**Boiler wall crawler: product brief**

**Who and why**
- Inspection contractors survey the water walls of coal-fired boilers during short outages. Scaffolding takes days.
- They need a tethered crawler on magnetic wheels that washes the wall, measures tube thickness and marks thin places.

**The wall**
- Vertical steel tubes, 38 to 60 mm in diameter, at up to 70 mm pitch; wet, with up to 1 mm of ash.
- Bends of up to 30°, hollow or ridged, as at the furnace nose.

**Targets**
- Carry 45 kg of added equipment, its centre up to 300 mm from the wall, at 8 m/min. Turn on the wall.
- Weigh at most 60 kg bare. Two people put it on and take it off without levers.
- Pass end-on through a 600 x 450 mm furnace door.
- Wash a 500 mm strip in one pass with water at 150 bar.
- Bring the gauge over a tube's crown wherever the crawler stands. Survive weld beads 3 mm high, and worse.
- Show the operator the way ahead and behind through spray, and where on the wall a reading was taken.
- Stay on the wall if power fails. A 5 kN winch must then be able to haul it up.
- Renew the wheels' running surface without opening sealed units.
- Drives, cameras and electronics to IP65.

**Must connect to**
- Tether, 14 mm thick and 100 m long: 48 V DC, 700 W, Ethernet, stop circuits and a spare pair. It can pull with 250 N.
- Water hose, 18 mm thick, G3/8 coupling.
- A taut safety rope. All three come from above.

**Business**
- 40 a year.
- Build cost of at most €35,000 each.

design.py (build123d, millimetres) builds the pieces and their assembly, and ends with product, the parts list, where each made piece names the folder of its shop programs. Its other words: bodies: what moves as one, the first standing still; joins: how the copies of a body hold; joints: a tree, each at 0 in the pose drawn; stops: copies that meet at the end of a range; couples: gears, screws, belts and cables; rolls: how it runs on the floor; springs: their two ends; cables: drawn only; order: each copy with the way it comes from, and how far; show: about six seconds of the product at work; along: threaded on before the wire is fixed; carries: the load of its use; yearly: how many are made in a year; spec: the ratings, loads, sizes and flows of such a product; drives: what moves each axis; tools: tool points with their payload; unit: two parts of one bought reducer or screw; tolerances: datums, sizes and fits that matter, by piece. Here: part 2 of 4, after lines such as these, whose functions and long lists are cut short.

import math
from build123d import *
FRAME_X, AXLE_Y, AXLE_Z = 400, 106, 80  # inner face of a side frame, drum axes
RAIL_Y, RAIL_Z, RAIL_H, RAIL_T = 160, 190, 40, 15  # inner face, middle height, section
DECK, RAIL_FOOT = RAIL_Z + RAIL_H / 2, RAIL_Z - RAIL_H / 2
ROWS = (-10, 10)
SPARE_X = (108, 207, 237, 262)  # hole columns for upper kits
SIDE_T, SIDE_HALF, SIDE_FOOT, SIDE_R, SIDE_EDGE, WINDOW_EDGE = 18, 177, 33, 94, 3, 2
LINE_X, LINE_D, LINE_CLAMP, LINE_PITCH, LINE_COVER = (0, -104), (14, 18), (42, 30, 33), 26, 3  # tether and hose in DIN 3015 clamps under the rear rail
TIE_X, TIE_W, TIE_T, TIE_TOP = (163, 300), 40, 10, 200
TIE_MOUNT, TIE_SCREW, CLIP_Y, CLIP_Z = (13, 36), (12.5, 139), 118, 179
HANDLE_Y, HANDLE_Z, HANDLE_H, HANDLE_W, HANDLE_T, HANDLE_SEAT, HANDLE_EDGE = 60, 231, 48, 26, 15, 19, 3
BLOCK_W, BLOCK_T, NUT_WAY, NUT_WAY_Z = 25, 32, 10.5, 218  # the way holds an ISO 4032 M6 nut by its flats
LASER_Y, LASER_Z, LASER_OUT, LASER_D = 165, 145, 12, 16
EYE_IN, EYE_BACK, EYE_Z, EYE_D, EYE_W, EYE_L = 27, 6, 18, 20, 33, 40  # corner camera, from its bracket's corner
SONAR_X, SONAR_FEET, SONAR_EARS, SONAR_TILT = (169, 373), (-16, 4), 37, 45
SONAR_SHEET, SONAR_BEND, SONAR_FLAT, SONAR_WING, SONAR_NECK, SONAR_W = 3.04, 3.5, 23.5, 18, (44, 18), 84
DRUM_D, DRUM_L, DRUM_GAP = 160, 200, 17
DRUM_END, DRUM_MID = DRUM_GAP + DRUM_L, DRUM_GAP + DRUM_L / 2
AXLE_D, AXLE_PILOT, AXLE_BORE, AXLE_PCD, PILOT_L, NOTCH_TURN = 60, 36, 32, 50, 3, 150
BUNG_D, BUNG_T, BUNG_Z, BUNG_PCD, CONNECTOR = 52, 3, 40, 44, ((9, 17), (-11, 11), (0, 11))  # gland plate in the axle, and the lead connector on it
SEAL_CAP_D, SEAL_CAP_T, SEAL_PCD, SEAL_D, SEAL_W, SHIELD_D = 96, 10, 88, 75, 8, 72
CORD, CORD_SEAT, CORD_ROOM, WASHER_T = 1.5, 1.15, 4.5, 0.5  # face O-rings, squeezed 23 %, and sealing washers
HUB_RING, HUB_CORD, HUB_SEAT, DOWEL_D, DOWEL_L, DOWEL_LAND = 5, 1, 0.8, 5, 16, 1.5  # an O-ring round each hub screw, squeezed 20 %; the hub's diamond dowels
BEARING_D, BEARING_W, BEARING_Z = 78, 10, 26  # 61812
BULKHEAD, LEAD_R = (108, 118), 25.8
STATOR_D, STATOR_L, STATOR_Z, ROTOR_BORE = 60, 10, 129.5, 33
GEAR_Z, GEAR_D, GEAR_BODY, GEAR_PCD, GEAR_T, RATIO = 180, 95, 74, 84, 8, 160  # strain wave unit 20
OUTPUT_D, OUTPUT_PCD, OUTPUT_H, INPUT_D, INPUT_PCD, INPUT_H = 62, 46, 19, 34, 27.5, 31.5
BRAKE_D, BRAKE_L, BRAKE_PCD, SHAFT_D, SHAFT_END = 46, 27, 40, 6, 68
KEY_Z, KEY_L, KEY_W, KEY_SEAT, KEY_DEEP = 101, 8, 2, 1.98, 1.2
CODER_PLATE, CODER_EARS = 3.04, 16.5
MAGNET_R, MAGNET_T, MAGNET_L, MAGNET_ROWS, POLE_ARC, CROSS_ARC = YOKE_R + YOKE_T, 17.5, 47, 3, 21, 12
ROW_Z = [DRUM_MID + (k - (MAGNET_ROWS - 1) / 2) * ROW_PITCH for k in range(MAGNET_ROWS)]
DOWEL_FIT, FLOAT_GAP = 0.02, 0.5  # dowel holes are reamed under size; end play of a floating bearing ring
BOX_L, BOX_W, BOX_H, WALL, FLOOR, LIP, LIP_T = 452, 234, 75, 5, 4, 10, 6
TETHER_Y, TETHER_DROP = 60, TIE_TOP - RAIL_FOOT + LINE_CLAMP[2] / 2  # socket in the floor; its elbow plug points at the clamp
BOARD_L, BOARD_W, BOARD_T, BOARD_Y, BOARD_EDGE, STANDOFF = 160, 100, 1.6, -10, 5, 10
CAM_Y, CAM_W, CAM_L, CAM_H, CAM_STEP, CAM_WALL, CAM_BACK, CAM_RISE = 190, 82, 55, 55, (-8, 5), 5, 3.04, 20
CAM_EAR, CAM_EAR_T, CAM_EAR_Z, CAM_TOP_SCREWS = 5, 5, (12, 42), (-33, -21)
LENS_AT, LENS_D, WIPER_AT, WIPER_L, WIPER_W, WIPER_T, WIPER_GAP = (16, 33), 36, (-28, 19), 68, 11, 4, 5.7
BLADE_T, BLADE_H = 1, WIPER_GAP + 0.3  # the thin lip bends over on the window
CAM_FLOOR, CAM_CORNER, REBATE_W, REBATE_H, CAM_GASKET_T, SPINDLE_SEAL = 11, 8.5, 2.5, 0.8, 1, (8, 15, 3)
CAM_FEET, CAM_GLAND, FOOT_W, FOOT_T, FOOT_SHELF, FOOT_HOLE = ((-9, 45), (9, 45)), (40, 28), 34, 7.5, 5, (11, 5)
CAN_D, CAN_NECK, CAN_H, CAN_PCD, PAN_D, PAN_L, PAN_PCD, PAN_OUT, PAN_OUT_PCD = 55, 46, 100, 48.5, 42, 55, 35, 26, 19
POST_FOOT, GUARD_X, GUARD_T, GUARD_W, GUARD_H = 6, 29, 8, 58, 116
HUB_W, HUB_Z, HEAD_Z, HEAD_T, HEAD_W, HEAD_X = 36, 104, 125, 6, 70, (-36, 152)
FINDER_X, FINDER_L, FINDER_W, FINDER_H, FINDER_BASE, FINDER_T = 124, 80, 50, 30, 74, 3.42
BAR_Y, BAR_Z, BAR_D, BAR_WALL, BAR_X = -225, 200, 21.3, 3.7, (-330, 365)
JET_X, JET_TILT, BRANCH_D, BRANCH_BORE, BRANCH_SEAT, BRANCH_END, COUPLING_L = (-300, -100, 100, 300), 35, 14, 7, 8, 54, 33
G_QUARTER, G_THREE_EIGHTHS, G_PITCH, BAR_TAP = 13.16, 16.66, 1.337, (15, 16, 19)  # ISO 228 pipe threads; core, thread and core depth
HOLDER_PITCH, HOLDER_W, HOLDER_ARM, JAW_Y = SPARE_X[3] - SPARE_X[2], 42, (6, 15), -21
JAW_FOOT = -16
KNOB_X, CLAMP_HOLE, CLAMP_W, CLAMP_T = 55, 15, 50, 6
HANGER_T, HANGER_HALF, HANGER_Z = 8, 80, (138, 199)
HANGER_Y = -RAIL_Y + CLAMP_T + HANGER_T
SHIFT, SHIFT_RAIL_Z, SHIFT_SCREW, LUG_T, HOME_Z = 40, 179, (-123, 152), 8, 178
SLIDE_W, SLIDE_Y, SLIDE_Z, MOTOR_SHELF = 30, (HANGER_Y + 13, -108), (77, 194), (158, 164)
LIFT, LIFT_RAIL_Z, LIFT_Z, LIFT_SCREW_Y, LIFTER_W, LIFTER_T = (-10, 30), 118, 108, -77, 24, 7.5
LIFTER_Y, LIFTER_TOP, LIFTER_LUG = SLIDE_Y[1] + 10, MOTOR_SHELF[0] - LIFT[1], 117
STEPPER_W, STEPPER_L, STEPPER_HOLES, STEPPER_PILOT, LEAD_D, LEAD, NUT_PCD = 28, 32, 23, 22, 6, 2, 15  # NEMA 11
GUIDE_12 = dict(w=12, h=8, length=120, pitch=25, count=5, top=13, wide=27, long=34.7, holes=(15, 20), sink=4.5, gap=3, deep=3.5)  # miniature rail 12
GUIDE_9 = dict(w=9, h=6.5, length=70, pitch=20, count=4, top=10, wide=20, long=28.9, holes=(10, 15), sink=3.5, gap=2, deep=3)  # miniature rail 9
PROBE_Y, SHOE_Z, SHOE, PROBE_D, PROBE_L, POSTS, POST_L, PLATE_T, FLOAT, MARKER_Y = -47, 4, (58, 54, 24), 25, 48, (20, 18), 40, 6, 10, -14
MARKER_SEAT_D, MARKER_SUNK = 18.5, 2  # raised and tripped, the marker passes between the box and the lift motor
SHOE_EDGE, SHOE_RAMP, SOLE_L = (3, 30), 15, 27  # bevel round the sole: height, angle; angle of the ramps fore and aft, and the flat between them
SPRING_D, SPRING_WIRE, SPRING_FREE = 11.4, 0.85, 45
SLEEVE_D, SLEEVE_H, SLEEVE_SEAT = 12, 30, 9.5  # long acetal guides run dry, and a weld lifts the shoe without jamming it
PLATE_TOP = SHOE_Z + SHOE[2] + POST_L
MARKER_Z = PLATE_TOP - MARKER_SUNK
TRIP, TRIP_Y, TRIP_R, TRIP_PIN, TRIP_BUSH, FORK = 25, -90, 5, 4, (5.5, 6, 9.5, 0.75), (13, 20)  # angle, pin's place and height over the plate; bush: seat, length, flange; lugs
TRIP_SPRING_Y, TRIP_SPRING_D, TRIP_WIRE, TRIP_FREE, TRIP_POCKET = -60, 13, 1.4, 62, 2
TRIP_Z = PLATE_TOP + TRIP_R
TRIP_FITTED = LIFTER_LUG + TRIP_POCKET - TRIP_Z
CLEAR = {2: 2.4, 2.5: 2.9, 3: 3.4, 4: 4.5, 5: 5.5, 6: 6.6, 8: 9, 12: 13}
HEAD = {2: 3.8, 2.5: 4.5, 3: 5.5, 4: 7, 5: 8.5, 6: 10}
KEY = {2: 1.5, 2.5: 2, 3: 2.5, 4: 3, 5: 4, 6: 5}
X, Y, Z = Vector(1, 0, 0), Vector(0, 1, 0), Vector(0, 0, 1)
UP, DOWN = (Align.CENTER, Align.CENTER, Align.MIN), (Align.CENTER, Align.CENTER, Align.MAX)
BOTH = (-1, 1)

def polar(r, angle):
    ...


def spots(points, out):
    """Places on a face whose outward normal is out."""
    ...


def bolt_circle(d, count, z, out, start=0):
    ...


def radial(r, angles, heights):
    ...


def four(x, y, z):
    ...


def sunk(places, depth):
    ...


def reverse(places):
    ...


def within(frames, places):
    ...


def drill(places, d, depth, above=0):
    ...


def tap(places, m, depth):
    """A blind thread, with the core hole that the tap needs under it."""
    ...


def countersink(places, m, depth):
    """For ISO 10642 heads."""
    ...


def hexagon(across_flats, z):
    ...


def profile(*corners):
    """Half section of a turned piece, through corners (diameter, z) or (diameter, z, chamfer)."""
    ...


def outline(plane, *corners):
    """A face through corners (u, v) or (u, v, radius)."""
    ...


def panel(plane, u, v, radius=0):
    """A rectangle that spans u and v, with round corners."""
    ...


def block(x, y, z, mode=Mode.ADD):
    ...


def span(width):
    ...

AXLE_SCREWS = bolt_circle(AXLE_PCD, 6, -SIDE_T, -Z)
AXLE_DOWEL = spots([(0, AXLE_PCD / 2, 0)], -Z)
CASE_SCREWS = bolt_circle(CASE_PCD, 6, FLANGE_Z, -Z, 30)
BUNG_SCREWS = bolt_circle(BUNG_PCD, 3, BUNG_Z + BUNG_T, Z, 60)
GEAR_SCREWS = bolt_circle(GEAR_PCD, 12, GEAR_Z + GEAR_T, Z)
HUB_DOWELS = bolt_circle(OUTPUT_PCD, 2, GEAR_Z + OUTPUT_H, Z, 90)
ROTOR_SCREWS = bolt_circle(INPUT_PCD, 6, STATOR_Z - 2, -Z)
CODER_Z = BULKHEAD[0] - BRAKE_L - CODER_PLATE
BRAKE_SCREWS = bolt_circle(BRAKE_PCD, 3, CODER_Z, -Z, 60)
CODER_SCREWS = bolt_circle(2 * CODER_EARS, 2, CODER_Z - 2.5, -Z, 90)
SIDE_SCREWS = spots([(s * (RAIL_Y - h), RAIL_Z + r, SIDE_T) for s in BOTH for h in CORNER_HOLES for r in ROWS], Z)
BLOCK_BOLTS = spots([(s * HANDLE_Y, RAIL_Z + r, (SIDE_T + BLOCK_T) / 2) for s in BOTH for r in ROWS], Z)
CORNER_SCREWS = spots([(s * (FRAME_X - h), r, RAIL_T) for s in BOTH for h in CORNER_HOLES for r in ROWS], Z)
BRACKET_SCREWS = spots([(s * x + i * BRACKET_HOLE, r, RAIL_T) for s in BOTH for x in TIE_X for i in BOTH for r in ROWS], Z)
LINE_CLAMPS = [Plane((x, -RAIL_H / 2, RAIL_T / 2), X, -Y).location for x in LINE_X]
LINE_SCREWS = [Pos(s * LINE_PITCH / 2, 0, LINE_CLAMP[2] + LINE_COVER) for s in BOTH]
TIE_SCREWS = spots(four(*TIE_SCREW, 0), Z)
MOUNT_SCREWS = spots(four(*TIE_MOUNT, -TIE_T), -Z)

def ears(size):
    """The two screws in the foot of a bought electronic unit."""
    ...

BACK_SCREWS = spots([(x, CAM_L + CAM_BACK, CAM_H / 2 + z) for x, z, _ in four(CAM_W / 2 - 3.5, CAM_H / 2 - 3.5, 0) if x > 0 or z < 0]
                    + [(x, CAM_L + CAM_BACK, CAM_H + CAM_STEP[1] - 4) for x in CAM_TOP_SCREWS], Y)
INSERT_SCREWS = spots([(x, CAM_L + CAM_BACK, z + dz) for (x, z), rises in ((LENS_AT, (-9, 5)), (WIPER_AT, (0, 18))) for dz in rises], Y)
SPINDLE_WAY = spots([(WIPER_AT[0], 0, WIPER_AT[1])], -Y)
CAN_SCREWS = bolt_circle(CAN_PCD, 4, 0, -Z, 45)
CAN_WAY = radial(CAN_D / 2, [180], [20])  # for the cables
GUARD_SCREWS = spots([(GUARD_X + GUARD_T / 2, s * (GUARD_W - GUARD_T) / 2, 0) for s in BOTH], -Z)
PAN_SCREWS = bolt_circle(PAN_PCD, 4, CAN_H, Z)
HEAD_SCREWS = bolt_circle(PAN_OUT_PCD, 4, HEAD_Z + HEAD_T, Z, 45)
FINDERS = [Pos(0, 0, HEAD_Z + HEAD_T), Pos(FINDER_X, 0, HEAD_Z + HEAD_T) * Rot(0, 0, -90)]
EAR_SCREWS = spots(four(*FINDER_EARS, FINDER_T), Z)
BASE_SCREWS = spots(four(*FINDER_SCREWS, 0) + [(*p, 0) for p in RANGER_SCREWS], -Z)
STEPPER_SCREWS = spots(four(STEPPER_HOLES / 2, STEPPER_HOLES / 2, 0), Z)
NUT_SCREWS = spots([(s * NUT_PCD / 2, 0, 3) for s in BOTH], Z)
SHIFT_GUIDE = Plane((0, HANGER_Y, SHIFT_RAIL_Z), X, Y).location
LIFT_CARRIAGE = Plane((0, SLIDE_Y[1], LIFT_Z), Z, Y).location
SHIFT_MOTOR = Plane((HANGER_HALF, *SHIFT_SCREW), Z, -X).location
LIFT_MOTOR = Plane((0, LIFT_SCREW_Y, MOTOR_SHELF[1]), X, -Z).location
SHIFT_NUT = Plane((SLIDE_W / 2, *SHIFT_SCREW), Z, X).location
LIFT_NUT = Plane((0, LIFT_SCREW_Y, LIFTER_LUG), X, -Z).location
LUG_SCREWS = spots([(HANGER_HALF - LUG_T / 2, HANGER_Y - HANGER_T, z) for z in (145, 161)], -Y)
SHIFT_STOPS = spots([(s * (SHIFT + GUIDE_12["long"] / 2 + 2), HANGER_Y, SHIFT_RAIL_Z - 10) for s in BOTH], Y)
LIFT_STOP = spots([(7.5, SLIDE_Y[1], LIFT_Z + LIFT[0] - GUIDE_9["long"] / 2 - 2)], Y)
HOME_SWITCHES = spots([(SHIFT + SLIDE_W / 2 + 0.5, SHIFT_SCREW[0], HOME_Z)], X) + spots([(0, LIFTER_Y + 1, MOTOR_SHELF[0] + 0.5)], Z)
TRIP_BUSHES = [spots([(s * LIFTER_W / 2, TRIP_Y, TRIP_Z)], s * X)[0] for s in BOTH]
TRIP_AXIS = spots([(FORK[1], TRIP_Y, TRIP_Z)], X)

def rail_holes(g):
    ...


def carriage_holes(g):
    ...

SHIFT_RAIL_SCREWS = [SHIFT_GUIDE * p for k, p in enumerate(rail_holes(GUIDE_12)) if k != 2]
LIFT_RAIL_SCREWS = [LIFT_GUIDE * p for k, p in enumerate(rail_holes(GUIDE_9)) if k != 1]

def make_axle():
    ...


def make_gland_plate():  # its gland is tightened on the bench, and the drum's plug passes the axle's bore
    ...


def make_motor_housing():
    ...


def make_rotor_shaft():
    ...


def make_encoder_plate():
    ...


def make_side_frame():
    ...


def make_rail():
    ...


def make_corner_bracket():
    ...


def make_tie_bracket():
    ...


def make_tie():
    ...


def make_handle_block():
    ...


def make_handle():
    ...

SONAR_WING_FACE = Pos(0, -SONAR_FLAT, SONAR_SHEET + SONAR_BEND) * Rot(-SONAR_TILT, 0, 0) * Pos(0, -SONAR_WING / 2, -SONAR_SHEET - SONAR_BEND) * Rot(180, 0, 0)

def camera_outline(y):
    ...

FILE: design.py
def camera_ears(y):
    """The flange that stands out at both sides of the back."""
    half, (low, high) = CAM_W / 2, CAM_EAR_Z
    right = [(half, low - 9), (half, low - CAM_EAR, 7.5), (half + CAM_EAR, low, 3), (half + CAM_EAR, high, 3), (half, high + CAM_EAR, 7.5), (half, high + 9)]
    return outline(Plane.XZ.offset(-y), *right, *[(-x, *rest) for x, *rest in reversed(right)])


def camera_mouth(y, wider):
    wall = CAM_WALL - wider
    return panel(Plane.XZ.offset(-y), span(CAM_W - 2 * wall), (wall, CAM_H - wall), CAM_CORNER + wider)


def make_camera_housing():
    half, roof, r = CAM_W / 2 - CAM_WALL, CAM_H - CAM_WALL, CAM_CORNER
    room = outline(Plane.XZ.offset(-4), (-half, CAM_WALL, r), (-20, CAM_WALL, r), (-14, CAM_FLOOR, 2), (half, CAM_FLOOR, r), (half, roof, r), (-half, roof, r))
    with BuildPart() as housing:
        extrude(camera_outline(0), -CAM_L)
        extrude(camera_ears(CAM_L), CAM_EAR_T)
        extrude(room, -CAM_L, mode=Mode.SUBTRACT)  # the floor is thick enough for blind holes
        extrude(camera_mouth(CAM_L, REBATE_W), REBATE_H, mode=Mode.SUBTRACT)
        lens = spots([(LENS_AT[0], 0, LENS_AT[1])], -Y)
        drill(lens, LENS_D + 0.1, 2)
        drill(lens, LENS_D - 8, 4)
        drill(SPINDLE_WAY, 8.5, 4)
        drill(SPINDLE_WAY, *SPINDLE_SEAL[1:])
        tap(sunk(BACK_SCREWS, CAM_BACK), 3, 6)
        tap(spots([(*p, 0) for p in CAM_FEET], -Z), 4, 6.5)
        drill(spots([(CAM_W / 2, *CAM_GLAND)], X), 12, CAM_WALL)  # M12 x 1.5 for the gland
    return housing.part


def make_camera_gasket():  # squeezed 20 %
    frame = camera_mouth(0, REBATE_W - 0.2) - camera_mouth(0, 0.2)
    with BuildPart() as gasket:
        extrude(frame, -CAM_GASKET_T)
    return gasket.part


def make_camera_back():
    with BuildPart() as back:
        extrude(camera_outline(CAM_L), -CAM_BACK)
        extrude(camera_ears(CAM_L), -CAM_BACK)
        drill(BACK_SCREWS + INSERT_SCREWS, CLEAR[3], CAM_BACK)
    return back.part


def make_camera_foot():
    face = CAM_Y - RAIL_Y
    with BuildPart() as foot:
        block(span(FOOT_W), (face, face + FOOT_T), (-RAIL_H / 2 - 1, 0))
        block(span(FOOT_W), (face, CAM_L - 2), (-FOOT_SHELF, 0))
        drill(spots([(s * FOOT_HOLE[0], face, FOOT_HOLE[1] - RAIL_H / 2) for s in BOTH], -Y), 5, FOOT_T)
        drill(spots([(*p, 0) for p in CAM_FEET], Z), CLEAR[4], FOOT_SHELF)
    return foot.part


def make_camera_riser():
    with BuildPart() as riser:
        block(span(FOOT_W), (CAM_Y - RAIL_Y - RAIL_T, CAM_L - 2), (0, CAM_RISE))
        drill(spots([(*p, 0) for p in CAM_FEET], -Z), CLEAR[4], CAM_RISE)
    return riser.part


def make_wiper_arm():
    with BuildPart() as arm:
        with BuildSketch():
            SlotCenterPoint((WIPER_L / 2, 0), (0, 0), WIPER_W)
        extrude(amount=WIPER_T)
        drill(spots([(0, 0, 0)], -Z), 5, 2.5)
        drill(spots([(0, 0, 0)], -Z), CLEAR[2.5], WIPER_T)
    return arm.part


def make_wiper_blade():
    with BuildPart() as blade:
        extrude(panel(Plane.XY, (10, WIPER_L), (-BLADE_H, WIPER_T), 1), BLADE_T)
    return blade.part


# ---- Post
def make_post_foot():
    half = TIE_MOUNT[1] + 7
    with BuildPart() as foot:
        extrude(panel(Plane.XY, (-CAN_D / 2 - 3, GUARD_X + GUARD_T), (-half, half), 4), POST_FOOT)
        drill(spots([(0, 0, POST_FOOT)], Z), CAN_D + 0.1, 1)
        drill(sunk(MOUNT_SCREWS, TIE_T), 4, POST_FOOT)
        countersink(CAN_SCREWS, 3, POST_FOOT)
        drill(GUARD_SCREWS, CLEAR[4], POST_FOOT)
    return foot.part


def make_post_guard():
    with BuildPart() as guard:
        extrude(outline(Plane.YZ, (-GUARD_W / 2, 0), (GUARD_W / 2, 0), (GUARD_W / 2, GUARD_H, 2), (-GUARD_W / 2, GUARD_H, 2)), GUARD_T)
        extrude(panel(Plane.YZ, span(GUARD_W - 2 * GUARD_T), (GUARD_T, GUARD_H - GUARD_T), 4.5), GUARD_T, mode=Mode.SUBTRACT)
        tap(spots([(GUARD_T / 2, s * (GUARD_W - GUARD_T) / 2, 0) for s in BOTH], -Z), 4, 7.5)
    return guard.part


def make_post_can():
    foot, roof = POST_FOOT - 1, CAN_H - 6
    with BuildPart() as can:
        revolve(profile((PAN_D + 0.1, foot, 0.5), (CAN_D, foot, 0.5), (CAN_D, CAN_H - 8, 1), (CAN_NECK, CAN_H - 8), (CAN_NECK, CAN_H, 0.5), (PAN_OUT + 1, CAN_H),
                        (PAN_OUT + 1, roof), (PAN_D + 0.1, roof)), Axis.Z)
        tap(sunk(CAN_SCREWS, foot), 3, 6)
        countersink(PAN_SCREWS, 3, 6)
        drill(CAN_WAY, 14, 9)
        drill(radial(CAN_D / 2, [-90], [POST_FOOT + 2]), 4, 9)  # drain, in front: the lowest place on the wall as on the floor
    return can.part


def make_pan_hub():
    with BuildPart() as hub:
        extrude(panel(Plane.XY.offset(HUB_Z + 3), span(HUB_W), span(HUB_W), 2), HEAD_Z - HUB_Z - 3)
        with Locations((0, 0, HUB_Z - 2)):
            Cylinder(PAN_OUT / 2 + 2, 5, align=UP)
        drill(spots([(0, 0, HUB_Z - 2)], -Z), PAN_OUT + 0.05, 2)
        drill(FINDERS[:1], 11, HEAD_Z)  # cable way
        drill(sunk(HEAD_SCREWS, HEAD_T), CLEAR[3], HEAD_Z - HUB_Z)
    return hub.part


def make_head_plate():
    with BuildPart() as plate:
        extrude(panel(Plane.XY.offset(HEAD_Z), HEAD_X, span(HEAD_W), 3), HEAD_T)
        drill(FINDERS, 11, HEAD_T)
        block((0, FINDER_X), span(5), (HEAD_Z, HEAD_Z + 4), Mode.SUBTRACT)  # cable way to the outer range finder
        countersink(HEAD_SCREWS, 3, HEAD_T)
        drill(within(FINDERS, sunk(EAR_SCREWS, FINDER_T)), 3, HEAD_T)
    return plate.part


def make_finder_base():
    with BuildPart() as base:
        extrude(panel(Plane.XY, span(FINDER_BASE), span(FINDER_L + 2), 3), FINDER_T)
        Hole(4.5)  # cable way
        drill(EAR_SCREWS, CLEAR[3], FINDER_T)
        countersink(BASE_SCREWS, 3, FINDER_T)
    return base.part


def make_finder_cover():  # keeps off ash and spray; the range finder is sealed itself
    with BuildPart() as cover:
        Box(FINDER_W, FINDER_L, FINDER_H, align=UP)
        extrude(panel(Plane.XY, span(FINDER_W - 6), span(FINDER_L - 16), 6), FINDER_H - 3, mode=Mode.SUBTRACT)
        tap(BASE_SCREWS[:4], 3, 5.5)
        window = spots([(0, FINDER_L / 2, FINDER_H / 2 - 1)], Y)
        drill(window, 20.1, 2)
        drill(window, 16, 8)
        for x, d in ((7, 16), (-7, 5)):  # knock-outs for a socket and a lamp
            drill(spots([(x, -FINDER_L / 2, FINDER_H / 2)], -Y), d, 1)
    return cover.part


# ---- Spray bar
def make_spray_bar():
    with BuildPart() as bar:
        with BuildSketch(Plane.YZ.offset(BAR_X[0])):
            Circle(BAR_D / 2)
            Circle(BAR_D / 2 - BAR_WALL, mode=Mode.SUBTRACT)
        extrude(amount=BAR_X[1] - BAR_X[0])
        for x, out in zip(BAR_X, (-X, X)):
            drill(spots([(x, 0, 0)], out), G_THREE_EIGHTHS, BAR_TAP[1])
            drill(spots([(x, 0, 0)], out), BAR_TAP[0], BAR_TAP[2])
        seats = spots([(x, 0, BRANCH_SEAT) for x in JET_X], Z)
        drill(seats, BRANCH_D, 0, above=BAR_D)
        drill(seats, BRANCH_BORE, BRANCH_SEAT)
    return bar.part


def make_branch():
    pipe, tip = BRANCH_D - 0.1, BRANCH_END + 12
    with BuildPart() as branch:
        revolve(profile((BRANCH_BORE, BRANCH_SEAT), (pipe, BRANCH_SEAT, 0.3), (pipe, BRANCH_END), (11.2, BRANCH_END), (11.2, BRANCH_END + 3), (G_QUARTER, BRANCH_END + 3),
                        (G_QUARTER, tip, 1), (BRANCH_BORE, tip)), Axis.Z)
    return branch.part


HOLDER_REACH = BAR_Y + RAIL_Y + RAIL_T  # from the rail's face to the bar's axis
HOLDER_MID = HOLDER_PITCH / 2


def make_bar_holder():
    under, top = HOLDER_ARM
    nose = HOLDER_REACH - BAR_D / 2 - 2
    with BuildPart() as holder:
        block((-HOLDER_MID - 8, HOLDER_MID + 8), (-8, 0), (-28, top))
        arm = outline(Plane.YZ.offset(HOLDER_MID), (0, under), (0, top), (nose, top, 8), (nose, 1), (HOLDER_REACH, 1), (HOLDER_REACH, under))
        extrude(arm, HOLDER_W / 2, both=True)
        drill(spots([(HOLDER_W, HOLDER_REACH, 0)], X), BAR_D, 2 * HOLDER_W)
        drill(spots([(s * HOLDER_MID, 0, RAIL_Z + r - BAR_Z) for s in BOTH for r in ROWS], Y), 5, 8)
        drill(spots([(HOLDER_MID, JAW_Y, top)], Z), 6, top - under)
        drill(spots([(HOLDER_MID, HOLDER_REACH, top)], Z), 4, top)  # a set screw keeps the nozzles' aim
    return holder.part


def make_bar_jaw():
    under, toe = HOLDER_ARM[0], HOLDER_REACH + 2
    with BuildPart() as jaw:
        extrude(outline(Plane.YZ, (-9, under), (-13, under), (toe, -3), (toe, JAW_FOOT, 3), (-9, JAW_FOOT, 3)), 8, both=True)
        drill(spots([(8, HOLDER_REACH, 0)], X), BAR_D, 16)
        drill(spots([(0, JAW_Y, JAW_FOOT)], -Z), CLEAR[6], under - JAW_FOOT)
    return jaw.part


# ---- Probe unit, drawn where it hangs
def make_clamp_block():
    half, step = CLAMP_W / 2, CAM_W / 2 + 3 - KNOB_X
    with BuildPart() as clamp:
        extrude(outline(Plane.XZ, (-half, -18, 3), (half, -18, 3), (half, 30, 3), (step, 30, 3), (step, 19, 3.5), (-half, 19, 3)), CLAMP_T / 2, both=True)
        drill(spots([(s * CLAMP_HOLE, CLAMP_T / 2, r) for s in BOTH for r in ROWS], Y), 4, CLAMP_T)
        drill(spots([(0, CLAMP_T / 2, 0)], Y), CLEAR[8], CLAMP_T)
    return clamp.part


def make_hanger():
    (foot, top), notch = HANGER_Z, FOOT_W / 2 + 6  # round the camera's foot
    right = [(HANGER_HALF, foot, 3), (HANGER_HALF, top, 3), (notch, top, 2), (notch, RAIL_Z - 3, 7.5)]
    with BuildPart() as hanger:
        extrude(outline(Plane.XZ.offset(-HANGER_Y), *right, *[(-x, z, r) for x, z, r in reversed(right)]), HANGER_T)
        drill(spots([(s * KNOB_X, HANGER_Y, RAIL_Z) for s in BOTH], Y), 8, HANGER_T)
        drill(sunk(SHIFT_RAIL_SCREWS, GUIDE_12["h"] - GUIDE_12["sink"]), 3, HANGER_T)
        drill(SHIFT_STOPS, 4 - DOWEL_FIT, HANGER_T)
        drill(LUG_SCREWS, CLEAR[4], HANGER_T)
    return hanger.part


def make_motor_lug():
    back = SHIFT_SCREW[0] + STEPPER_W / 2 + 2
    with BuildPart() as lug:
        extrude(outline(Plane.YZ.offset(HANGER_HALF), (HANGER_Y, HANGER_Z[0] - 2), (back, HANGER_Z[0] - 2, 3), (back, HOME_Z + 7, 10), (HANGER_Y, HOME_Z + 7)), -LUG_T)
        drill(reverse([SHIFT_MOTOR]), STEPPER_PILOT + 0.1, LUG_T)
        drill(reverse(within([SHIFT_MOTOR], STEPPER_SCREWS)), CLEAR[2.5], LUG_T)
        drill(HOME_SWITCHES[:1], 5, 0, above=HANGER_HALF)  # M5 x 0.5
        tap(sunk(LUG_SCREWS, HANGER_T), 4, 7.2)
    return lug.part


def make_shift_slide():
    (front, back), (foot, top), (under, shelf) = SLIDE_Y, SLIDE_Z, MOTOR_SHELF
    reach = LIFT_SCREW_Y + STEPPER_W / 2 + 1
    with BuildPart() as slide:
        extrude(outline(Plane.YZ, (front, top), (front, 140), (back - 10, 125, 10), (back - 10, foot), (back, foot), (back, under, 4), (reach, under), (reach, shelf),
                        (back, shelf, 4), (back, top)), SLIDE_W / 2, both=True)
        seats = sunk(within([SHIFT_GUIDE], carriage_holes(GUIDE_12)), -17)
        drill(seats, CLEAR[3], 17)
        drill(seats, 6, 0, above=back - front)
        drill([SHIFT_NUT], 9.2, SLIDE_W)
        tap(sunk(within([SHIFT_NUT], NUT_SCREWS), 3), 3, 6)
        tap(sunk(LIFT_RAIL_SCREWS, GUIDE_9["h"] - GUIDE_9["sink"]), 3, 6)
        drill(LIFT_STOP, 4 - DOWEL_FIT, 6)
        drill(reverse([LIFT_MOTOR]), STEPPER_PILOT + 0.1, shelf - under)
        drill(reverse(within([LIFT_MOTOR], STEPPER_SCREWS)), CLEAR[2.5], shelf - under)
        drill(HOME_SWITCHES[1:], 5, 0.5, above=shelf - under)  # M5 x 0.5
    return slide.part


def make_lift_slide():
    back, toe, reach, lug = LIFTER_Y + LIFTER_T, TRIP_Y + 8, TRIP_SPRING_Y + 9, LIFTER_LUG
    heel = TRIP_Y + TRIP_R * math.tan(math.radians(TRIP / 2))  # the plate rests before it, and stops on the slope behind it
    slope = PLATE_TOP + (toe - heel) * math.tan(math.radians(TRIP))
    with BuildPart() as slide:
        extrude(outline(Plane.YZ, (LIFTER_Y, PLATE_TOP), (heel, PLATE_TOP, 2 * TRIP_R), (toe, slope), (toe, TRIP_Z + TRIP_R + 1), (back, TRIP_Z + TRIP_R + 1), (back, lug),
                        (reach, lug), (reach, lug + LIFTER_T), (back - 1, lug + LIFTER_T), (back - 1, LIFTER_TOP), (LIFTER_Y, LIFTER_TOP)), LIFTER_W / 2, both=True)
        drill(reverse(within([LIFT_CARRIAGE], carriage_holes(GUIDE_9))), CLEAR[3], LIFTER_T)
        drill([LIFT_NUT], 9.2, LIFTER_T)
        drill(sunk(within([LIFT_NUT], NUT_SCREWS), 3), 3, LIFTER_T)
        drill(spots([(0, TRIP_SPRING_Y, lug)], -Z), TRIP_SPRING_D + 0.5, TRIP_POCKET)
        drill(TRIP_BUSHES[:1], TRIP_BUSH[0], LIFTER_W)
    return slide.part


def make_probe_plate():
    half, neck, near, far = SHOE[0] / 2 - 1, LIFTER_W / 2, PROBE_Y - SHOE[1] / 2, PROBE_Y + SHOE[1] / 2
    right = [(FORK[1], LIFTER_Y, 2), (FORK[1], near, 4), (half, near, 3), (half, far, 5), (neck, far, 4.5), (neck, MARKER_Y + neck, 8)]
    with BuildPart() as plate:
        extrude(outline(Plane.XY.offset(PLATE_TOP), *right, *[(-x, y, r) for x, y, r in reversed(right)]), -PLATE_T)
        for s in BOTH:  # the hinge's fork
            block(sorted(s * x for x in FORK), (TRIP_Y - TRIP_R, TRIP_Y + TRIP_R), (PLATE_TOP, TRIP_Z + TRIP_R))
        drill(TRIP_AXIS, TRIP_PIN - DOWEL_FIT, 2 * FORK[1])
        with Locations((0, TRIP_SPRING_Y, PLATE_TOP)):  # the trip spring's seat and spigot
            Cylinder(TRIP_SPRING_D / 2, TRIP_R, align=UP)
            Cylinder(TRIP_SPRING_D / 2 - TRIP_WIRE - 0.3, TRIP_R + 3, align=UP)
        drill(spots([(x, PROBE_Y + y, z) for x, y, z in four(*POSTS, PLATE_TOP)], Z), SLEEVE_SEAT, PLATE_T)
        drill(spots([(0, PROBE_Y, PLATE_TOP)], Z), 10, PLATE_T)
        with Locations((0, MARKER_Y, MARKER_Z)):  # the marker's sunk seat, and the boss for its thread
            Cylinder(MARKER_SEAT_D / 2, PLATE_T, align=DOWN)
            Cylinder(MARKER_SEAT_D / 2, MARKER_SUNK, align=UP, mode=Mode.SUBTRACT)
        drill(spots([(0, MARKER_Y, MARKER_Z)], Z), 12, PLATE_T)  # M12 x 1.5 for the marker
    return plate.part


def make_guide_sleeve():
    seat = SLEEVE_SEAT + 0.08
    with BuildPart() as sleeve:
        revolve(profile((6.2, -PLATE_T), (seat, -PLATE_T, 0.3), (seat, 0), (SLEEVE_D, 0), (SLEEVE_D, SLEEVE_H, 0.5), (6.2, SLEEVE_H)), Axis.Z)
    return sleeve.part


def make_probe_shoe():
    (rise, angle), end = SHOE_EDGE, SHOE[1] / 2
    ramp = (end - SOLE_L / 2) * math.tan(math.radians(SHOE_RAMP))
    with BuildPart() as shoe:
        extrude(panel(Plane.XY.offset(rise), span(SHOE[0]), span(SHOE[1]), 8), SHOE[2] - rise)
        extrude(shoe.faces().sort_by(Axis.Z)[0], rise, taper=90 - angle)
        for s in BOTH:
            extrude(outline(Plane.YZ, (s * SOLE_L / 2, 0), (s * end, 0), (s * end, ramp)), SHOE[0], both=True, mode=Mode.SUBTRACT)
        Hole(PROBE_D / 2 + 0.05)
        tap(spots(four(*POSTS, SHOE[2]), Z), 5, 11)
        drill(spots([(0, SHOE[1] / 2, SHOE[2] / 2)], Y), 5, SHOE[1] / 2)
    return shoe.part


def make_probe_spring():
    with BuildPart() as spring:
        Cylinder(SPRING_D / 2, POST_L - PLATE_T, align=UP)
        Hole(SPRING_D / 2 - SPRING_WIRE)
    return spring.part


def make_trip_spring():
    with BuildPart() as spring:
        Cylinder(TRIP_SPRING_D / 2, TRIP_FITTED, align=UP)
        Hole(TRIP_SPRING_D / 2 - TRIP_WIRE)
    return spring.part


# ---- Bought parts
def turned(*corners):
    with BuildPart() as part:
        revolve(profile(*corners), Axis.Z)
    return part.part


def ring(bore, outside, low, high):
    return turned((bore, low), (outside, low), (outside, high), (bore, high))


def make_cap_screw(m, length):
    with BuildPart() as screw:
        revolve(profile((0, -length), (m, -length, 0.1 * m), (m, 0), (HEAD[m], 0), (HEAD[m], m, 0.08 * m), (0, m)), Axis.Z)
        extrude(hexagon(KEY[m], m), -0.55 * m, mode=Mode.SUBTRACT)
    return screw.part


def make_sunk_screw(m, length):
    with BuildPart() as screw:
        revolve(profile((0, -length), (m, -length, 0.1 * m), (m, -0.62 * m), (2.24 * m, 0), (0, 0)), Axis.Z)
        extrude(hexagon(KEY[m] - 0.5, 0), -0.4 * m, mode=Mode.SUBTRACT)
    return screw.part


def make_set_screw(m, length):
    with BuildPart() as screw:
        revolve(profile((0, -length), (m, -length, 0.15 * m), (m, 0), (0, 0)), Axis.Z)
        extrude(hexagon(m / 2, 0), -0.4 * m, mode=Mode.SUBTRACT)
    return screw.part


def make_nut(m, across_flats, height):
    with BuildPart() as nut:
        extrude(hexagon(across_flats, 0), height)
        Hole(m / 2)
    return nut.part


def make_dowel(d, length):
    return turned((0, 0), (d, 0, 0.1 * d), (d, length, 0.1 * d), (0, length))


def make_diamond_dowel():
    """Its shank is pressed into the cap. Its head bears on two lands that face round the hub, and leaves the centring to the pilot."""
    head, neck, half = DOWEL_D - 0.01, DOWEL_D - 0.4, DOWEL_L / 2
    land = math.sqrt(head ** 2 - DOWEL_LAND ** 2) / 2
    flank = DOWEL_LAND / 2 + land * math.tan(math.radians(30))
    with BuildPart() as dowel:
        revolve(profile((0, 0), (head, 0, 0.5), (head, half - 0.5), (neck, half - 0.5), (neck, half), (DOWEL_D, half), (DOWEL_D, DOWEL_L, 0.5), (0, DOWEL_L)), Axis.Z)
        for s in BOTH:
            relief = outline(Plane.XY, (-land, s * DOWEL_LAND / 2), (0, s * flank), (land, s * DOWEL_LAND / 2), (land, s * DOWEL_D), (-land, s * DOWEL_D))
            extrude(relief, half, dir=Z, mode=Mode.SUBTRACT)
    return dowel.part


def make_o_ring(bore, thick):
    with BuildPart() as cord:
        Torus((bore + thick) / 2, thick / 2)
    return cord.part


def make_spindle_seal():
    bore, outside, width = SPINDLE_SEAL
    return turned((bore, -0.4), (bore + 1.5, 0), (outside, 0), (outside, -width, 0.4), (bore + 1.5, -width), (bore + 1.5, -1.4), (bore, -1))


def make_drum_bearing():
    mid, half = (AXLE_D + BEARING_D) / 2, BEARING_W / 2
    inner = turned((AXLE_D, 0, 0.3), (mid - 0.2, 0), (mid - 0.2, half - 2), (mid + 3, half - 2), (mid + 3, half + 2), (mid - 0.2, half + 2), (mid - 0.2, BEARING_W), (AXLE_D, BEARING_W, 0.3))
    outer = turned((BEARING_D, 0, 0.3), (mid + 0.2, 0), (mid + 0.2, half - 2.05), (mid + 3.1, half - 2.05), (mid + 3.1, half + 2.05), (mid + 0.2, half + 2.05), (mid + 0.2, BEARING_W),
                   (BEARING_D, BEARING_W, 0.3))
    return inner, outer


def make_lip_seal():
    """Its open, sprung side at z = 0 faces the weather, so that water and suction close the lip; the second lip keeps its grease in."""
    web = SEAL_W - 2.2
    return turned((AXLE_D + 0.3, SEAL_W), (SEAL_D, SEAL_W, 0.7), (SEAL_D, 0, 0.7), (SEAL_D - 5, 0), (SEAL_D - 5, web), (AXLE_D + 5, web), (AXLE_D + 6, 1), (AXLE_D + 3.5, 0.4),
                  (AXLE_D, 2.2), (AXLE_D + 3.3, web), (AXLE_D + 3.3, web + 0.7), (AXLE_D + 0.3, SEAL_W - 0.5))


def make_reducer_housing():
    with BuildPart() as case:
        revolve(profile((27, -25.5), (GEAR_BODY, -25.5, 0.8), (GEAR_BODY, 0), (GEAR_D, 0), (GEAR_D, GEAR_T), (GEAR_BODY, GEAR_T), (GEAR_BODY, OUTPUT_H - 3, 0.8),
                        (OUTPUT_D + 0.9, OUTPUT_H - 3), (OUTPUT_D + 0.9, 2), (27, 2)), Axis.Z)
        drill(sunk(GEAR_SCREWS, GEAR_Z), 3.5, GEAR_T)
    return case.part


def make_reducer_output():
    with BuildPart() as output:
        revolve(profile((27, 2.3), (OUTPUT_D, 2.3), (OUTPUT_D, OUTPUT_H, 0.5), (27, OUTPUT_H)), Axis.Z)
        drill(bolt_circle(OUTPUT_PCD, 6, OUTPUT_H, Z), 4, 8.5)
        drill(sunk(HUB_DOWELS, GEAR_Z), DOWEL_D + 0.01, DOWEL_L / 2 + 1)
    return output.part


def make_reducer_input():
    with BuildPart() as shaft:
        revolve(profile((21, -INPUT_H), (INPUT_D, -INPUT_H, 0.3), (INPUT_D, -26), (26, -26), (26, OUTPUT_H - 1), (21, OUTPUT_H - 1)), Axis.Z)
        drill(bolt_circle(INPUT_PCD, 6, -INPUT_H, -Z), 3, 5)
    return shaft.part

def make_stator():
    with BuildPart() as stator:
        revolve(profile((43, 0), (45.6, 0), (45.6, -4.5, 1.2), (56.4, -4.5, 1.2), (56.4, 0), (STATOR_D, 0), (STATOR_D, STATOR_L), (56.4, STATOR_L), (56.4, STATOR_L + 4.5, 1.2),
                        (45.6, STATOR_L + 4.5, 1.2), (45.6, STATOR_L), (43, STATOR_L)), Axis.Z)
        with Locations((0, 0, STATOR_L / 2)), PolarLocations(21.5, 18):
            Box(2.4, 1.2, STATOR_L, mode=Mode.SUBTRACT)  # slot mouths
        block((-27, -22.5), span(12), (-7, -4))  # Hall sensors
    return stator.part


def make_rotor():
    with BuildPart() as rotor:
        revolve(profile((ROTOR_BORE, -2), (41.8, -2), (41.8, STATOR_L + 2), (ROTOR_BORE, STATOR_L + 2)), Axis.Z)
        with Locations((0, 0, STATOR_L / 2)), PolarLocations(20.9, 20):
            Box(4.8, 0.5, STATOR_L + 4, mode=Mode.SUBTRACT)  # between the magnets
    return rotor.part


def make_brake():
    with BuildPart() as brake:
        revolve(profile((11.5, 0), (BRAKE_D, 0), (BRAKE_D, -BRAKE_L, 0.5), (11.5, -BRAKE_L), (11.5, -6.1), (34, -6.1), (34, -2), (11.5, -2)), Axis.Z)
        drill(bolt_circle(BRAKE_PCD, 3, 0, Z, 60), 3.2, BRAKE_L)
    return brake.part


def make_brake_disc():
    with BuildPart() as disc:
        revolve(profile((SHAFT_D, -2.05), (33, -2.05), (33, -6.05), (10.5, -6.05), (10.5, -11), (SHAFT_D, -11)), Axis.Z)
        block((0, SHAFT_D / 2 + 1), span(2), (-11, 0), Mode.SUBTRACT)
    return disc.part


def make_key():
    with BuildPart() as key:
        with BuildSketch(Plane.YZ):
            SlotOverall(KEY_L, KEY_W, rotation=90)
        extrude(amount=KEY_W)
    return key.part


def make_encoder():
    with BuildPart() as case:
        block(span(7), span(2 * CODER_EARS + 7), (-2.5, 0))
        Cylinder(13, 12, align=DOWN)
        drill(spots([(0, 0, -2)], Z), 23, 8.8)
        drill(spots([(0, 0, 0)], Z), 11, 2)
        drill(bolt_circle(2 * CODER_EARS, 2, 0, Z, 90), CLEAR[2.5], 2.5)
    return case.part


def make_code_disc():
    return turned((SHAFT_D + 0.02, -1), (10, -1), (10, -6), (22, -6), (22, -7), (10, -7), (10, -9), (SHAFT_D + 0.02, -9))


def make_magnet(arc):
    with BuildPart() as magnet:
        revolve(panel(Plane.XZ.rotated((0, 0, -arc / 2)), (MAGNET_R, MAGNET_R + MAGNET_T), span(MAGNET_L)), Axis.Z, arc)
    return magnet.part


def make_gland():
    with BuildPart() as gland:
        revolve(profile((0, -8), (12, -8), (12, 5.5), (16.7, 5.5), (16.7, 17), (12, 22), (0, 22)), Axis.Z)
        extrude(hexagon(15, 0), 3.5)
        Hole(3.1)
    return gland.part


def make_lead_connector():
    """Plug and socket, mated."""
    x, y, (foot, top) = CONNECTOR
    with BuildPart() as connector:
        block(x, y, (foot, top - 5))
        block((x[0] + 0.5, x[1] - 0.5), (y[0] + 1.5, y[1] - 1.5), (top - 5, top))
        block((x[1] - 0.5, x[1] + 1), span(4), (top - 7, top))  # latch
    return connector.part


LOOM_WAYS = [polar(6, 60 * k) for k in range(1, 7)]


def make_loom_gland(ways):
    with BuildPart() as gland:
        revolve(profile((0, -7), (25, -7), (25, 7), (28, 7), (28, 22, 3), (0, 22)), Axis.Z)
        extrude(hexagon(29, 0), 4)
        drill(spots([(*p, 22) for p in LOOM_WAYS[:ways]], Z), 3.8, 29)
    return gland.part


def make_drum_socket():
    with BuildPart() as socket:
        revolve(profile((0, -9), (16, -9, 0.8), (16, 0), (15, 0), (15, 11, 0.5), (0, 11)), Axis.Z)
        extrude(hexagon(19, 0), 3)
    return socket.part


PLUG_ELBOW = (22, 0, 23)  # where the cable leaves a drum's plug


def make_drum_plug():
    with BuildPart() as plug:
        revolve(profile((15, 4), (19.5, 4, 0.5), (19.5, 15, 0.5), (16, 15), (16, 31, 2), (0, 31), (0, 11.5), (15, 11.5)), Axis.Z)
        with Locations(*spots([PLUG_ELBOW], X)):
            Cylinder(6, PLUG_ELBOW[0], align=DOWN)
    return plug.part


def make_tether_socket():
    with BuildPart() as socket:
        revolve(profile((0, -9), (25, -9, 0.8), (25, 0), (23, 0), (23, 17, 0.5), (0, 17)), Axis.Z)
        extrude(hexagon(30, 0), 4)
    return socket.part


TETHER_ELBOW = (58, 0, TETHER_DROP)  # where the tether leaves its plug


def make_tether_plug():
    with BuildPart() as plug:
        revolve(profile((23, 6), (28, 6, 0.5), (28, 26, 0.5), (24, 26), (24, TETHER_DROP + 13, 3), (0, TETHER_DROP + 13), (0, 17.5), (23, 17.5)), Axis.Z)
        with Locations(*spots([TETHER_ELBOW], X)):
            Cylinder(10.5, TETHER_ELBOW[0], align=DOWN)
    return plug.part


COUPLING = {16: 12, 20: 16, 25: 20}  # a wall socket's mounting thread: the thread inside it, pitch 1, that takes a plug or the cap


def make_socket(m):
    """Screwed in from inside against its seal, its face just under the wall's."""
    thread, insert = COUPLING[m], COUPLING[m] - 4
    with BuildPart() as socket:
        revolve(profile((0, -7.5), (insert, -7.5), (insert, -13), (thread, -13), (thread, -1), (m, -1), (m, -WALL), (m + 4, -WALL), (m + 4, -WALL - 3), (m - 1, -WALL - 3),
                        (m - 1, -WALL - 10), (0, -WALL - 10)), Axis.Z)
        drill(bolt_circle(insert * 0.6, 5, -7.5, Z, 36), m / 14, 5)
        block((insert / 2 - 1, insert / 2), span(1.5), (-13, -7.5), Mode.SUBTRACT)  # keyway
    return socket.part


def make_socket_cap(m):
    with BuildPart() as cap:
        revolve(profile((0, -7), (COUPLING[m], -7, 0.5), (COUPLING[m], -1), (0, -1)), Axis.Z)
        extrude(hexagon(4, -1), -3, mode=Mode.SUBTRACT)
    return cap.part


def make_blank(m):
    """Screwed in from inside against its seal."""
    with BuildPart() as blank:
        revolve(profile((0, -2), (m - 2, -2), (m - 2, -1), (m, -1), (m, -WALL), (m + 4, -WALL), (m + 4, -WALL - 4, 0.5), (0, -WALL - 4)), Axis.Z)
        extrude(hexagon(6, -WALL - 4), 3, mode=Mode.SUBTRACT)
    return blank.part


def make_unit(size):
    """A cased electronic unit with a foot for two screws."""
    with BuildPart() as unit:
        Box(size[0], size[1], 3, align=UP)
        Box(size[0] - 16, size[1], size[2], align=UP)
        chamfer(unit.edges().group_by(Axis.Z)[-1], 1)
        drill(ears(size), CLEAR[3], 3)
    return unit.part


def make_standoff():
    with BuildPart() as standoff:
        extrude(hexagon(5.5, 0), STANDOFF)
        Cylinder(1.5, 6, align=DOWN)
        drill(spots([(0, 0, STANDOFF)], Z), 3, 6)
    return standoff.part


def make_clip():
    """A ring that is open below, and is latched shut round the cables."""
    middle = CLIP_Z - TIE_TOP + TIE_T
    with BuildPart() as clip:
        with Locations((0, 0, middle)):
            Cylinder(10.5, 8, rotation=(0, 90, 0))
        Cylinder(4, 2, align=DOWN)
        Cylinder(2, 6, align=UP)
        block(span(8), span(5), (middle - 13, middle))
        drill(spots([(4, 0, middle)], X), 18, 8)
        block(span(8), span(0.6), (middle - 13, middle), Mode.SUBTRACT)
    return clip.part


def make_bush(d, bore, length):
    return turned((bore, -length), (d, -length, 0.4), (d, 0), (d + 2, 0), (d + 2, 1), (bore, 1))


def make_line_clamp(d):
    """Two halves and their cover plate, drawn shut on the line."""
    length, width, height = LINE_CLAMP
    with BuildPart() as clamp:
        block(span(length), span(width), (0, height + LINE_COVER))
        drill(spots([(0, width / 2, height / 2)], Y), d, width)
        drill(LINE_SCREWS, CLEAR[6], height + LINE_COVER)
        for s in BOTH:
            block(sorted((s * (length / 2 - 2), s * length / 2)), span(width), (height / 2 - 0.3, height / 2 + 0.3), Mode.SUBTRACT)
    return clamp.part


def make_trip_bush():
    seat, length, flange, thick = TRIP_BUSH
    return turned((TRIP_PIN + 0.06, thick - length), (seat, thick - length, 0.3), (seat, 0), (flange, 0), (flange, thick), (TRIP_PIN + 0.06, thick))


def make_line_laser():
    return turned((0, 21), (LASER_D, 21, 1), (LASER_D, -16), (12, -16), (12, -23, 1), (5.5, -23), (5.5, -72), (0, -72))


def make_corner_camera():
    return turned((0, 5), (8, 5, 0.8), (8, 3.5), (14, 3.5), (16, 4.5), (EYE_D, 4.5, 0.5), (EYE_D, 0), (EYE_D + 3, 0), (EYE_D + 3, -3), (EYE_D, -3), (EYE_D, -EYE_L),
                  (12, -EYE_L), (12, -EYE_L - 4, 1), (0, -EYE_L - 4))


def make_sonar():
    with BuildPart() as sonar:
        extrude(outline(Plane.XY, (-42, -6, 5), (-32, -15), (32, -15), (42, -6, 5), (42, 6, 5), (32, 15), (-32, 15), (-42, 6, 5)), 3)
        extrude(panel(Plane.XY, span(64), span(30), 3), 8)
        extrude(panel(Plane.XY, span(62), span(27), 3), 20)
        with Locations((-15, 0, 20), (15, 0, 20)):
            Cylinder(9.5, 3, align=UP)
        drill(spots([(s * SONAR_EARS, 0, 3) for s in BOTH], Z), CLEAR[3], 3)
    return sonar.part


def make_camera_module():
    x, z = LENS_AT
    with BuildPart() as module:
        block((x - 14, x + 14), (16, 28), (z - 14, z + 14))
        block((x - 6, x + 6), (28, CAM_L), (z - 14, z + 10))
        with Locations(*spots([(x, 16, z)], -Y)):
            Cylinder(9, 11, align=UP)
        drill(sunk(INSERT_SCREWS[:2], CAM_BACK), 3, 7)
    return module.part


def make_wiper_servo():
    x, z = WIPER_AT
    with BuildPart() as servo:
        block((x - 6.5, x + 6.5), (8, CAM_L), (z - 7, z + 23))
        drill(sunk(INSERT_SCREWS[2:], CAM_BACK), 3, 7)
    return servo.part


def make_wiper_spindle():
    return turned((0, -WIPER_GAP - 7.9), (8, -WIPER_GAP - 7.9), (8, 0), (5, 0), (5, 2.4), (2.5, 2.4), (2.5, -6), (0, -6))


def make_pan_actuator():
    with BuildPart() as case:
        revolve(profile((12, -PAN_L), (PAN_D, -PAN_L, 1), (PAN_D, 0, 0.5), (PAN_OUT + 0.6, 0), (PAN_OUT + 0.6, -10), (12, -10)), Axis.Z)
        drill(bolt_circle(PAN_PCD, 4, 0, Z), 3, 6)
    return case.part


def make_pan_output():
    with BuildPart() as output:
        revolve(profile((11, -9.8), (PAN_OUT, -9.8), (PAN_OUT, 10, 0.3), (11, 10)), Axis.Z)
        drill(bolt_circle(PAN_OUT_PCD, 4, 10, Z, 45), 3, 10)
    return output.part


def make_ranger():
    with BuildPart() as module:
        block(span(32), (12, 28), (0, 23))
        with Locations(*spots([(0, 28, FINDER_H / 2 - 1)], Y)):
            Cylinder(7, 3.5, align=UP)
        drill(BASE_SCREWS[4:], 3, 6)
    return module.part


def make_coupling():
    with BuildPart() as coupling:
        Cylinder(8.5, COUPLING_L, align=UP)
        extrude(hexagon(19, 0), COUPLING_L / 2 - 1)
        extrude(hexagon(19, COUPLING_L), 1 - COUPLING_L / 2)
        Hole(G_QUARTER / 2)
    return coupling.part


def make_nozzle():
    with BuildPart() as nozzle:
        revolve(profile((0, -10), (G_QUARTER, -10, 1), (G_QUARTER, 0), (15, 0), (15, 7, 1), (0, 7)), Axis.Z)
        extrude(hexagon(13, 7), 12)
        drill(spots([(0, 0, -10)], -Z), 6, 25)
        Hole(0.6)
    return nozzle.part


def make_inlet_adapter():
    with BuildPart() as adapter:
        extrude(hexagon(27, 0), 20)
        revolve(profile((0, 0), (32, 0, 2.5), (32, 20, 2.5), (0, 20)), Axis.Z, mode=Mode.INTERSECT)
        Cylinder(G_THREE_EIGHTHS / 2, 12, align=DOWN)
        drill(spots([(0, 0, 20)], Z), G_THREE_EIGHTHS, 14)
        Hole(5)
    return adapter.part


def make_hose_nipple():
    return turned((10, -12), (G_THREE_EIGHTHS, -12, 1), (G_THREE_EIGHTHS, 0), (19, 0), (19, 18), (16, 20), (16, 24), (19, 26), (19, 40, 1.5), (10, 40))


def make_bar_plug():
    with BuildPart() as plug:
        Cylinder(G_THREE_EIGHTHS / 2, 10, align=DOWN)
        extrude(hexagon(8, 0), -5, mode=Mode.SUBTRACT)
    return plug.part


def make_knob():
    with BuildPart() as knob:
        revolve(profile((0, -30), (8, -30, 0.8), (8, 0), (20, 0), (20, 12), (30, 12, 1), (30, 24, 1), (0, 24)), Axis.Z)
        with Locations((0, 0, 18)), PolarLocations(15, 24):
            Box(1, 1, 12, rotation=(0, 0, 45), mode=Mode.SUBTRACT)
    return knob.part


def make_guide_rail(g):
    with BuildPart() as rail:
        Box(g["length"], g["w"], g["h"], align=UP)
        with Locations(*[(0, s * g["w"] / 2, g["h"] - 2.4) for s in BOTH]):
            Box(g["length"], 1.6, 1.6, mode=Mode.SUBTRACT)  # ball tracks
        drill(rail_holes(g), 3.5, g["h"])
        drill(rail_holes(g), 6, 0, above=g["h"])
    return rail.part


def make_guide_carriage(g):
    with BuildPart() as carriage:
        block(span(g["long"]), span(g["wide"]), (g["gap"], g["top"]))
        Box(g["long"], g["w"] + 0.1, g["h"] + 0.1, align=UP, mode=Mode.SUBTRACT)
        with Locations(*[(0, s * g["w"] / 2, g["h"] - 2.4) for s in BOTH]):
            Box(g["long"], 1.5, 1.5)
        drill(carriage_holes(g), 3, g["deep"])
    return carriage.part


def make_stepper():
    with BuildPart() as motor:
        Box(STEPPER_W, STEPPER_W, STEPPER_L, align=DOWN)
        chamfer(motor.edges().filter_by(Axis.Z), 1.5)
        Cylinder(STEPPER_PILOT / 2, 2, align=UP)
        drill(spots([(0, 0, 2)], Z), LEAD_D + 0.1, 22)
        drill(STEPPER_SCREWS, 2.5, 4.5)
    return motor.part


def make_lead_screw(length):
    return turned((0, -19.9), (LEAD_D, -19.9), (LEAD_D, length, 0.5), (0, length))


def make_lead_nut():
    with BuildPart() as nut:
        revolve(profile((LEAD_D, -7), (9, -7, 0.3), (9, 0), (19.5, 0), (19.5, 3), (LEAD_D, 3)), Axis.Z)
        drill(NUT_SCREWS, CLEAR[3], 3)
    return nut.part


SHOULDER_L = POST_L + SLEEVE_H


def make_shoulder_screw():
    with BuildPart() as screw:
        revolve(profile((0, -SHOULDER_L - 9.5), (5, -SHOULDER_L - 9.5, 0.5), (5, -SHOULDER_L), (6, -SHOULDER_L), (6, 0), (10, 0), (10, 4.5, 0.4), (0, 4.5)), Axis.Z)
        extrude(hexagon(3, 4.5), -2.5, mode=Mode.SUBTRACT)
    return screw.part


def make_marker():
    return turned((1, -30), (5, -30), (9, -22), (9, -10), (12, -10), (12, 0), (18, 0), (18, 24), (26, 26), (26, 72, 3), (0, 72), (0, -24), (1, -24))


# ---- Where the units stand
HALVES = [Location(), Rot(0, 0, 180)]  # front, rear
SIDES = [Plane((s * FRAME_X, 0, 0), s * Y, s * X).location for s in BOTH]
QUARTERS = [(s, t) for s in BOTH for t in BOTH]
WHEELS = ["front left", "rear left", "front right", "rear right"]
DRUMS = [Plane((s * FRAME_X, t * AXLE_Y, AXLE_Z), -Z, -s * X).location for s, t in QUARTERS]
RAILS = [h * Plane((0, -RAIL_Y, RAIL_Z), X, -Y).location for h in HALVES]
CORNERS = within(HALVES, [Pos(-FRAME_X, -RAIL_Y, DECK), Pos(FRAME_X, -RAIL_Y, DECK) * Rot(0, 0, 90)])
EYES = within(HALVES, [Pos(s * (FRAME_X - EYE_IN), EYE_BACK - RAIL_Y, DECK) for s in BOTH])
TIES = [Pos(s * x, 0, TIE_TOP) for s in BOTH for x in TIE_X]
TIE_BRACKETS = within(HALVES, [Pos(s * x, -RAIL_Y, RAIL_Z) for s in BOTH for x in TIE_X])
SONAR_BRACKETS = within(HALVES, [Pos(s * x, -RAIL_Y, RAIL_FOOT - SONAR_SHEET) for s in BOTH for x in SONAR_X])
SONARS = within(SONAR_BRACKETS, [SONAR_WING_FACE])
HANDLES = [Pos(s * (FRAME_X + SIDE_T / 2), 0, HANDLE_Z) for s in BOTH]
SADDLES = within(SIDES, [Plane((s * LASER_Y, LASER_Z, SIDE_T), Y, Z).location for s in BOTH])
LASERS = within(SIDES, [spots([(s * LASER_Y, LASER_Z, SIDE_T + LASER_OUT)], s * X)[0] for s in BOTH])
BOX, POST = Pos(0, 0, TIE_TOP), Pos(TIE_X[1], 0, TIE_TOP)
CAM_BASES = within(HALVES, [Pos(0, -CAM_Y, DECK)])
CAMS = [CAM_BASES[0], CAM_BASES[1] * Pos(0, 0, CAM_RISE)]
WIPERS = within(CAMS, [Plane((WIPER_AT[0], -WIPER_GAP, WIPER_AT[1]), X, -Y).location])
BAR = Pos(0, BAR_Y, BAR_Z) * Rot(180 - JET_TILT, 0, 0)
JETS = [BAR * Pos(x, 0, 0) for x in JET_X]
HOLDERS = [Pos(s * (SPARE_X[2] + HOLDER_MID), -RAIL_Y - RAIL_T, BAR_Z) for s in BOTH]
JAWS = within(HOLDERS, [Pos(HOLDER_MID, 0, 0)])
PROBE_POSTS = [Pos(x, PROBE_Y + y, z) for x, y, z in four(*POSTS, PLATE_TOP)]
SPRING_SEATS = [Pos(s * POSTS[0], PROBE_Y + s * POSTS[1], SHOE_Z + SHOE[2]) for s in BOTH]
FLIP = Rot(180, 0, 0)
# A Halbach row of five: the middle cross magnet faces one way and the outer two the other, which drives the flux out through the shell.
MAGNET_STEP = (POLE_ARC + CROSS_ARC) / 2 + 0.3
MAGNETS = {f"{name} magnet": [Pos(0, 0, z) * Rot(0, 0, i * MAGNET_STEP) * (FLIP if abs(i) == 2 else Location()) for z in ROW_Z for i in steps]
           for name, steps in (("North", [-1]), ("South", [1]), ("Cross", [0, -2, 2]))}
# The rear arrays lie end for end, as mirror images of the front ones: turned toward each other they meet like pole to like, and part again.
ARRAYS = [drum * Pos(0, 0, 2 * DRUM_MID) * FLIP if t > 0 else drum for drum, (_, t) in zip(DRUMS, QUARTERS)]
CAPS = [Pos(0, 0, DRUM_GAP), Pos(0, 0, DRUM_END) * FLIP]


def copies(part, frames, places=None):
    return [p * part for p in (within(frames, places) if places else frames)]


def high(z):
    return [Pos(0, 0, z)]


if __name__ == "__main__":
    assembly = Compound(children=[
        *copies(make_rail(), RAILS),  # Rail
        *copies(make_side_frame(), SIDES),  # Side frame
        *copies(make_corner_bracket(), CORNERS),  # Corner bracket
        *copies(make_tie_bracket(), TIE_BRACKETS),  # Tie bracket
        *copies(make_tie(), TIES),  # Tie
        *copies(make_cap_screw(5, 25), SIDES, SIDE_SCREWS),  # Side screw
        *copies(make_cap_screw(5, 22), RAILS, CORNER_SCREWS + BRACKET_SCREWS),  # Rail screw
        *copies(make_cap_screw(5, 16), TIES, TIE_SCREWS),  # Tie screw
        *copies(make_clip(), TIES, [Pos(0, s * CLIP_Y, -TIE_T) for s in BOTH]),  # Cable clip
        *copies(make_handle_block(), HANDLES, [Pos(0, s * HANDLE_Y, DECK - HANDLE_Z) for s in BOTH]),  # Handle block
        *copies(make_cap_screw(6, 40), SIDES, BLOCK_BOLTS),  # Block bolt
        *copies(make_nut(6, 10, 5.2), SIDES, reverse(sunk(BLOCK_BOLTS, BLOCK_T))),  # Block nut
        *copies(make_handle(), HANDLES),  # Handle
        *copies(make_cap_screw(6, 35), HANDLES, [Pos(0, s * HANDLE_Y, HANDLE_SEAT) for s in BOTH]),  # Handle screw
        *copies(make_nut(6, 10, 5.2), HANDLES, [Pos(0, s * HANDLE_Y, NUT_WAY_Z + NUT_WAY / 2 - HANDLE_Z) * FLIP for s in BOTH]),  # Handle nut
        RAILS[1] * LINE_CLAMPS[0] * make_line_clamp(LINE_D[0]),  # Tether clamp-1
        RAILS[1] * LINE_CLAMPS[1] * make_line_clamp(LINE_D[1]),  # Hose clamp-1
        *copies(make_cap_screw(6, 50), RAILS[1:], within(LINE_CLAMPS, LINE_SCREWS)),  # Tether screw
        *copies(make_axle(), DRUMS),  # Axle
        *copies(make_cap_screw(5, 30), DRUMS, AXLE_SCREWS),  # Axle screw
        *copies(make_dowel(4, 12), DRUMS, sunk(AXLE_DOWEL, 6)),  # Axle dowel
        *copies(make_gland_plate(), DRUMS, high(BUNG_Z)),  # Gland plate
        *copies(make_o_ring(AXLE_BORE, CORD), DRUMS, high(BUNG_Z - CORD_SEAT / 2)),  # Gland plate seal
        *copies(make_cap_screw(3, 8), DRUMS, BUNG_SCREWS),  # Gland plate screw
        *copies(make_gland(), DRUMS, spots([(0, 0, BUNG_Z - BUNG_T)], -Z)),  # Axle gland
        *copies(make_lead_connector(), DRUMS, high(BUNG_Z + BUNG_T)),  # Lead connector
        *copies(make_motor_housing(), DRUMS),  # Motor housing
        *copies(make_cap_screw(4, 16), DRUMS, CASE_SCREWS),  # Housing screw
        *copies(make_stator(), DRUMS, high(STATOR_Z)),  # Motor stator
        *copies(make_rotor(), DRUMS, high(STATOR_Z)),  # Motor rotor
        *copies(make_rotor_shaft(), DRUMS),  # Rotor shaft
        *copies(make_cap_screw(3, 25), DRUMS, ROTOR_SCREWS),  # Rotor screw
        *copies(make_key(), DRUMS, [Pos(SHAFT_D / 2 - KEY_DEEP, 0, KEY_Z)]),  # Key
        *copies(ring(10, 12.9, 0, 5), DRUMS, high(BULKHEAD[1] - 5)),  # Tail bearing inner ring
        *copies(ring(13.3, 19, 0, 5), DRUMS, high(BULKHEAD[1] - 5)),  # Tail bearing outer ring
        *copies(make_brake(), DRUMS, high(BULKHEAD[0])),  # Brake
        *copies(make_brake_disc(), DRUMS, high(BULKHEAD[0])),  # Brake disc
        *copies(make_encoder_plate(), DRUMS, high(CODER_Z)),  # Encoder plate
        *copies(make_cap_screw(3, 35), DRUMS, BRAKE_SCREWS),  # Brake screw
        *copies(make_encoder(), DRUMS, high(CODER_Z)),  # Encoder
        *copies(make_code_disc(), DRUMS, high(CODER_Z)),  # Code disc
        *copies(make_cap_screw(2.5, 5), DRUMS, CODER_SCREWS),  # Encoder screw
        *copies(make_reducer_housing(), DRUMS, high(GEAR_Z)),  # Reducer housing
        *copies(make_reducer_output(), DRUMS, high(GEAR_Z)),  # Reducer output
        *copies(make_reducer_input(), DRUMS, high(GEAR_Z)),  # Reducer input
        *copies(make_cap_screw(3, 14), DRUMS, GEAR_SCREWS),  # Reducer screw
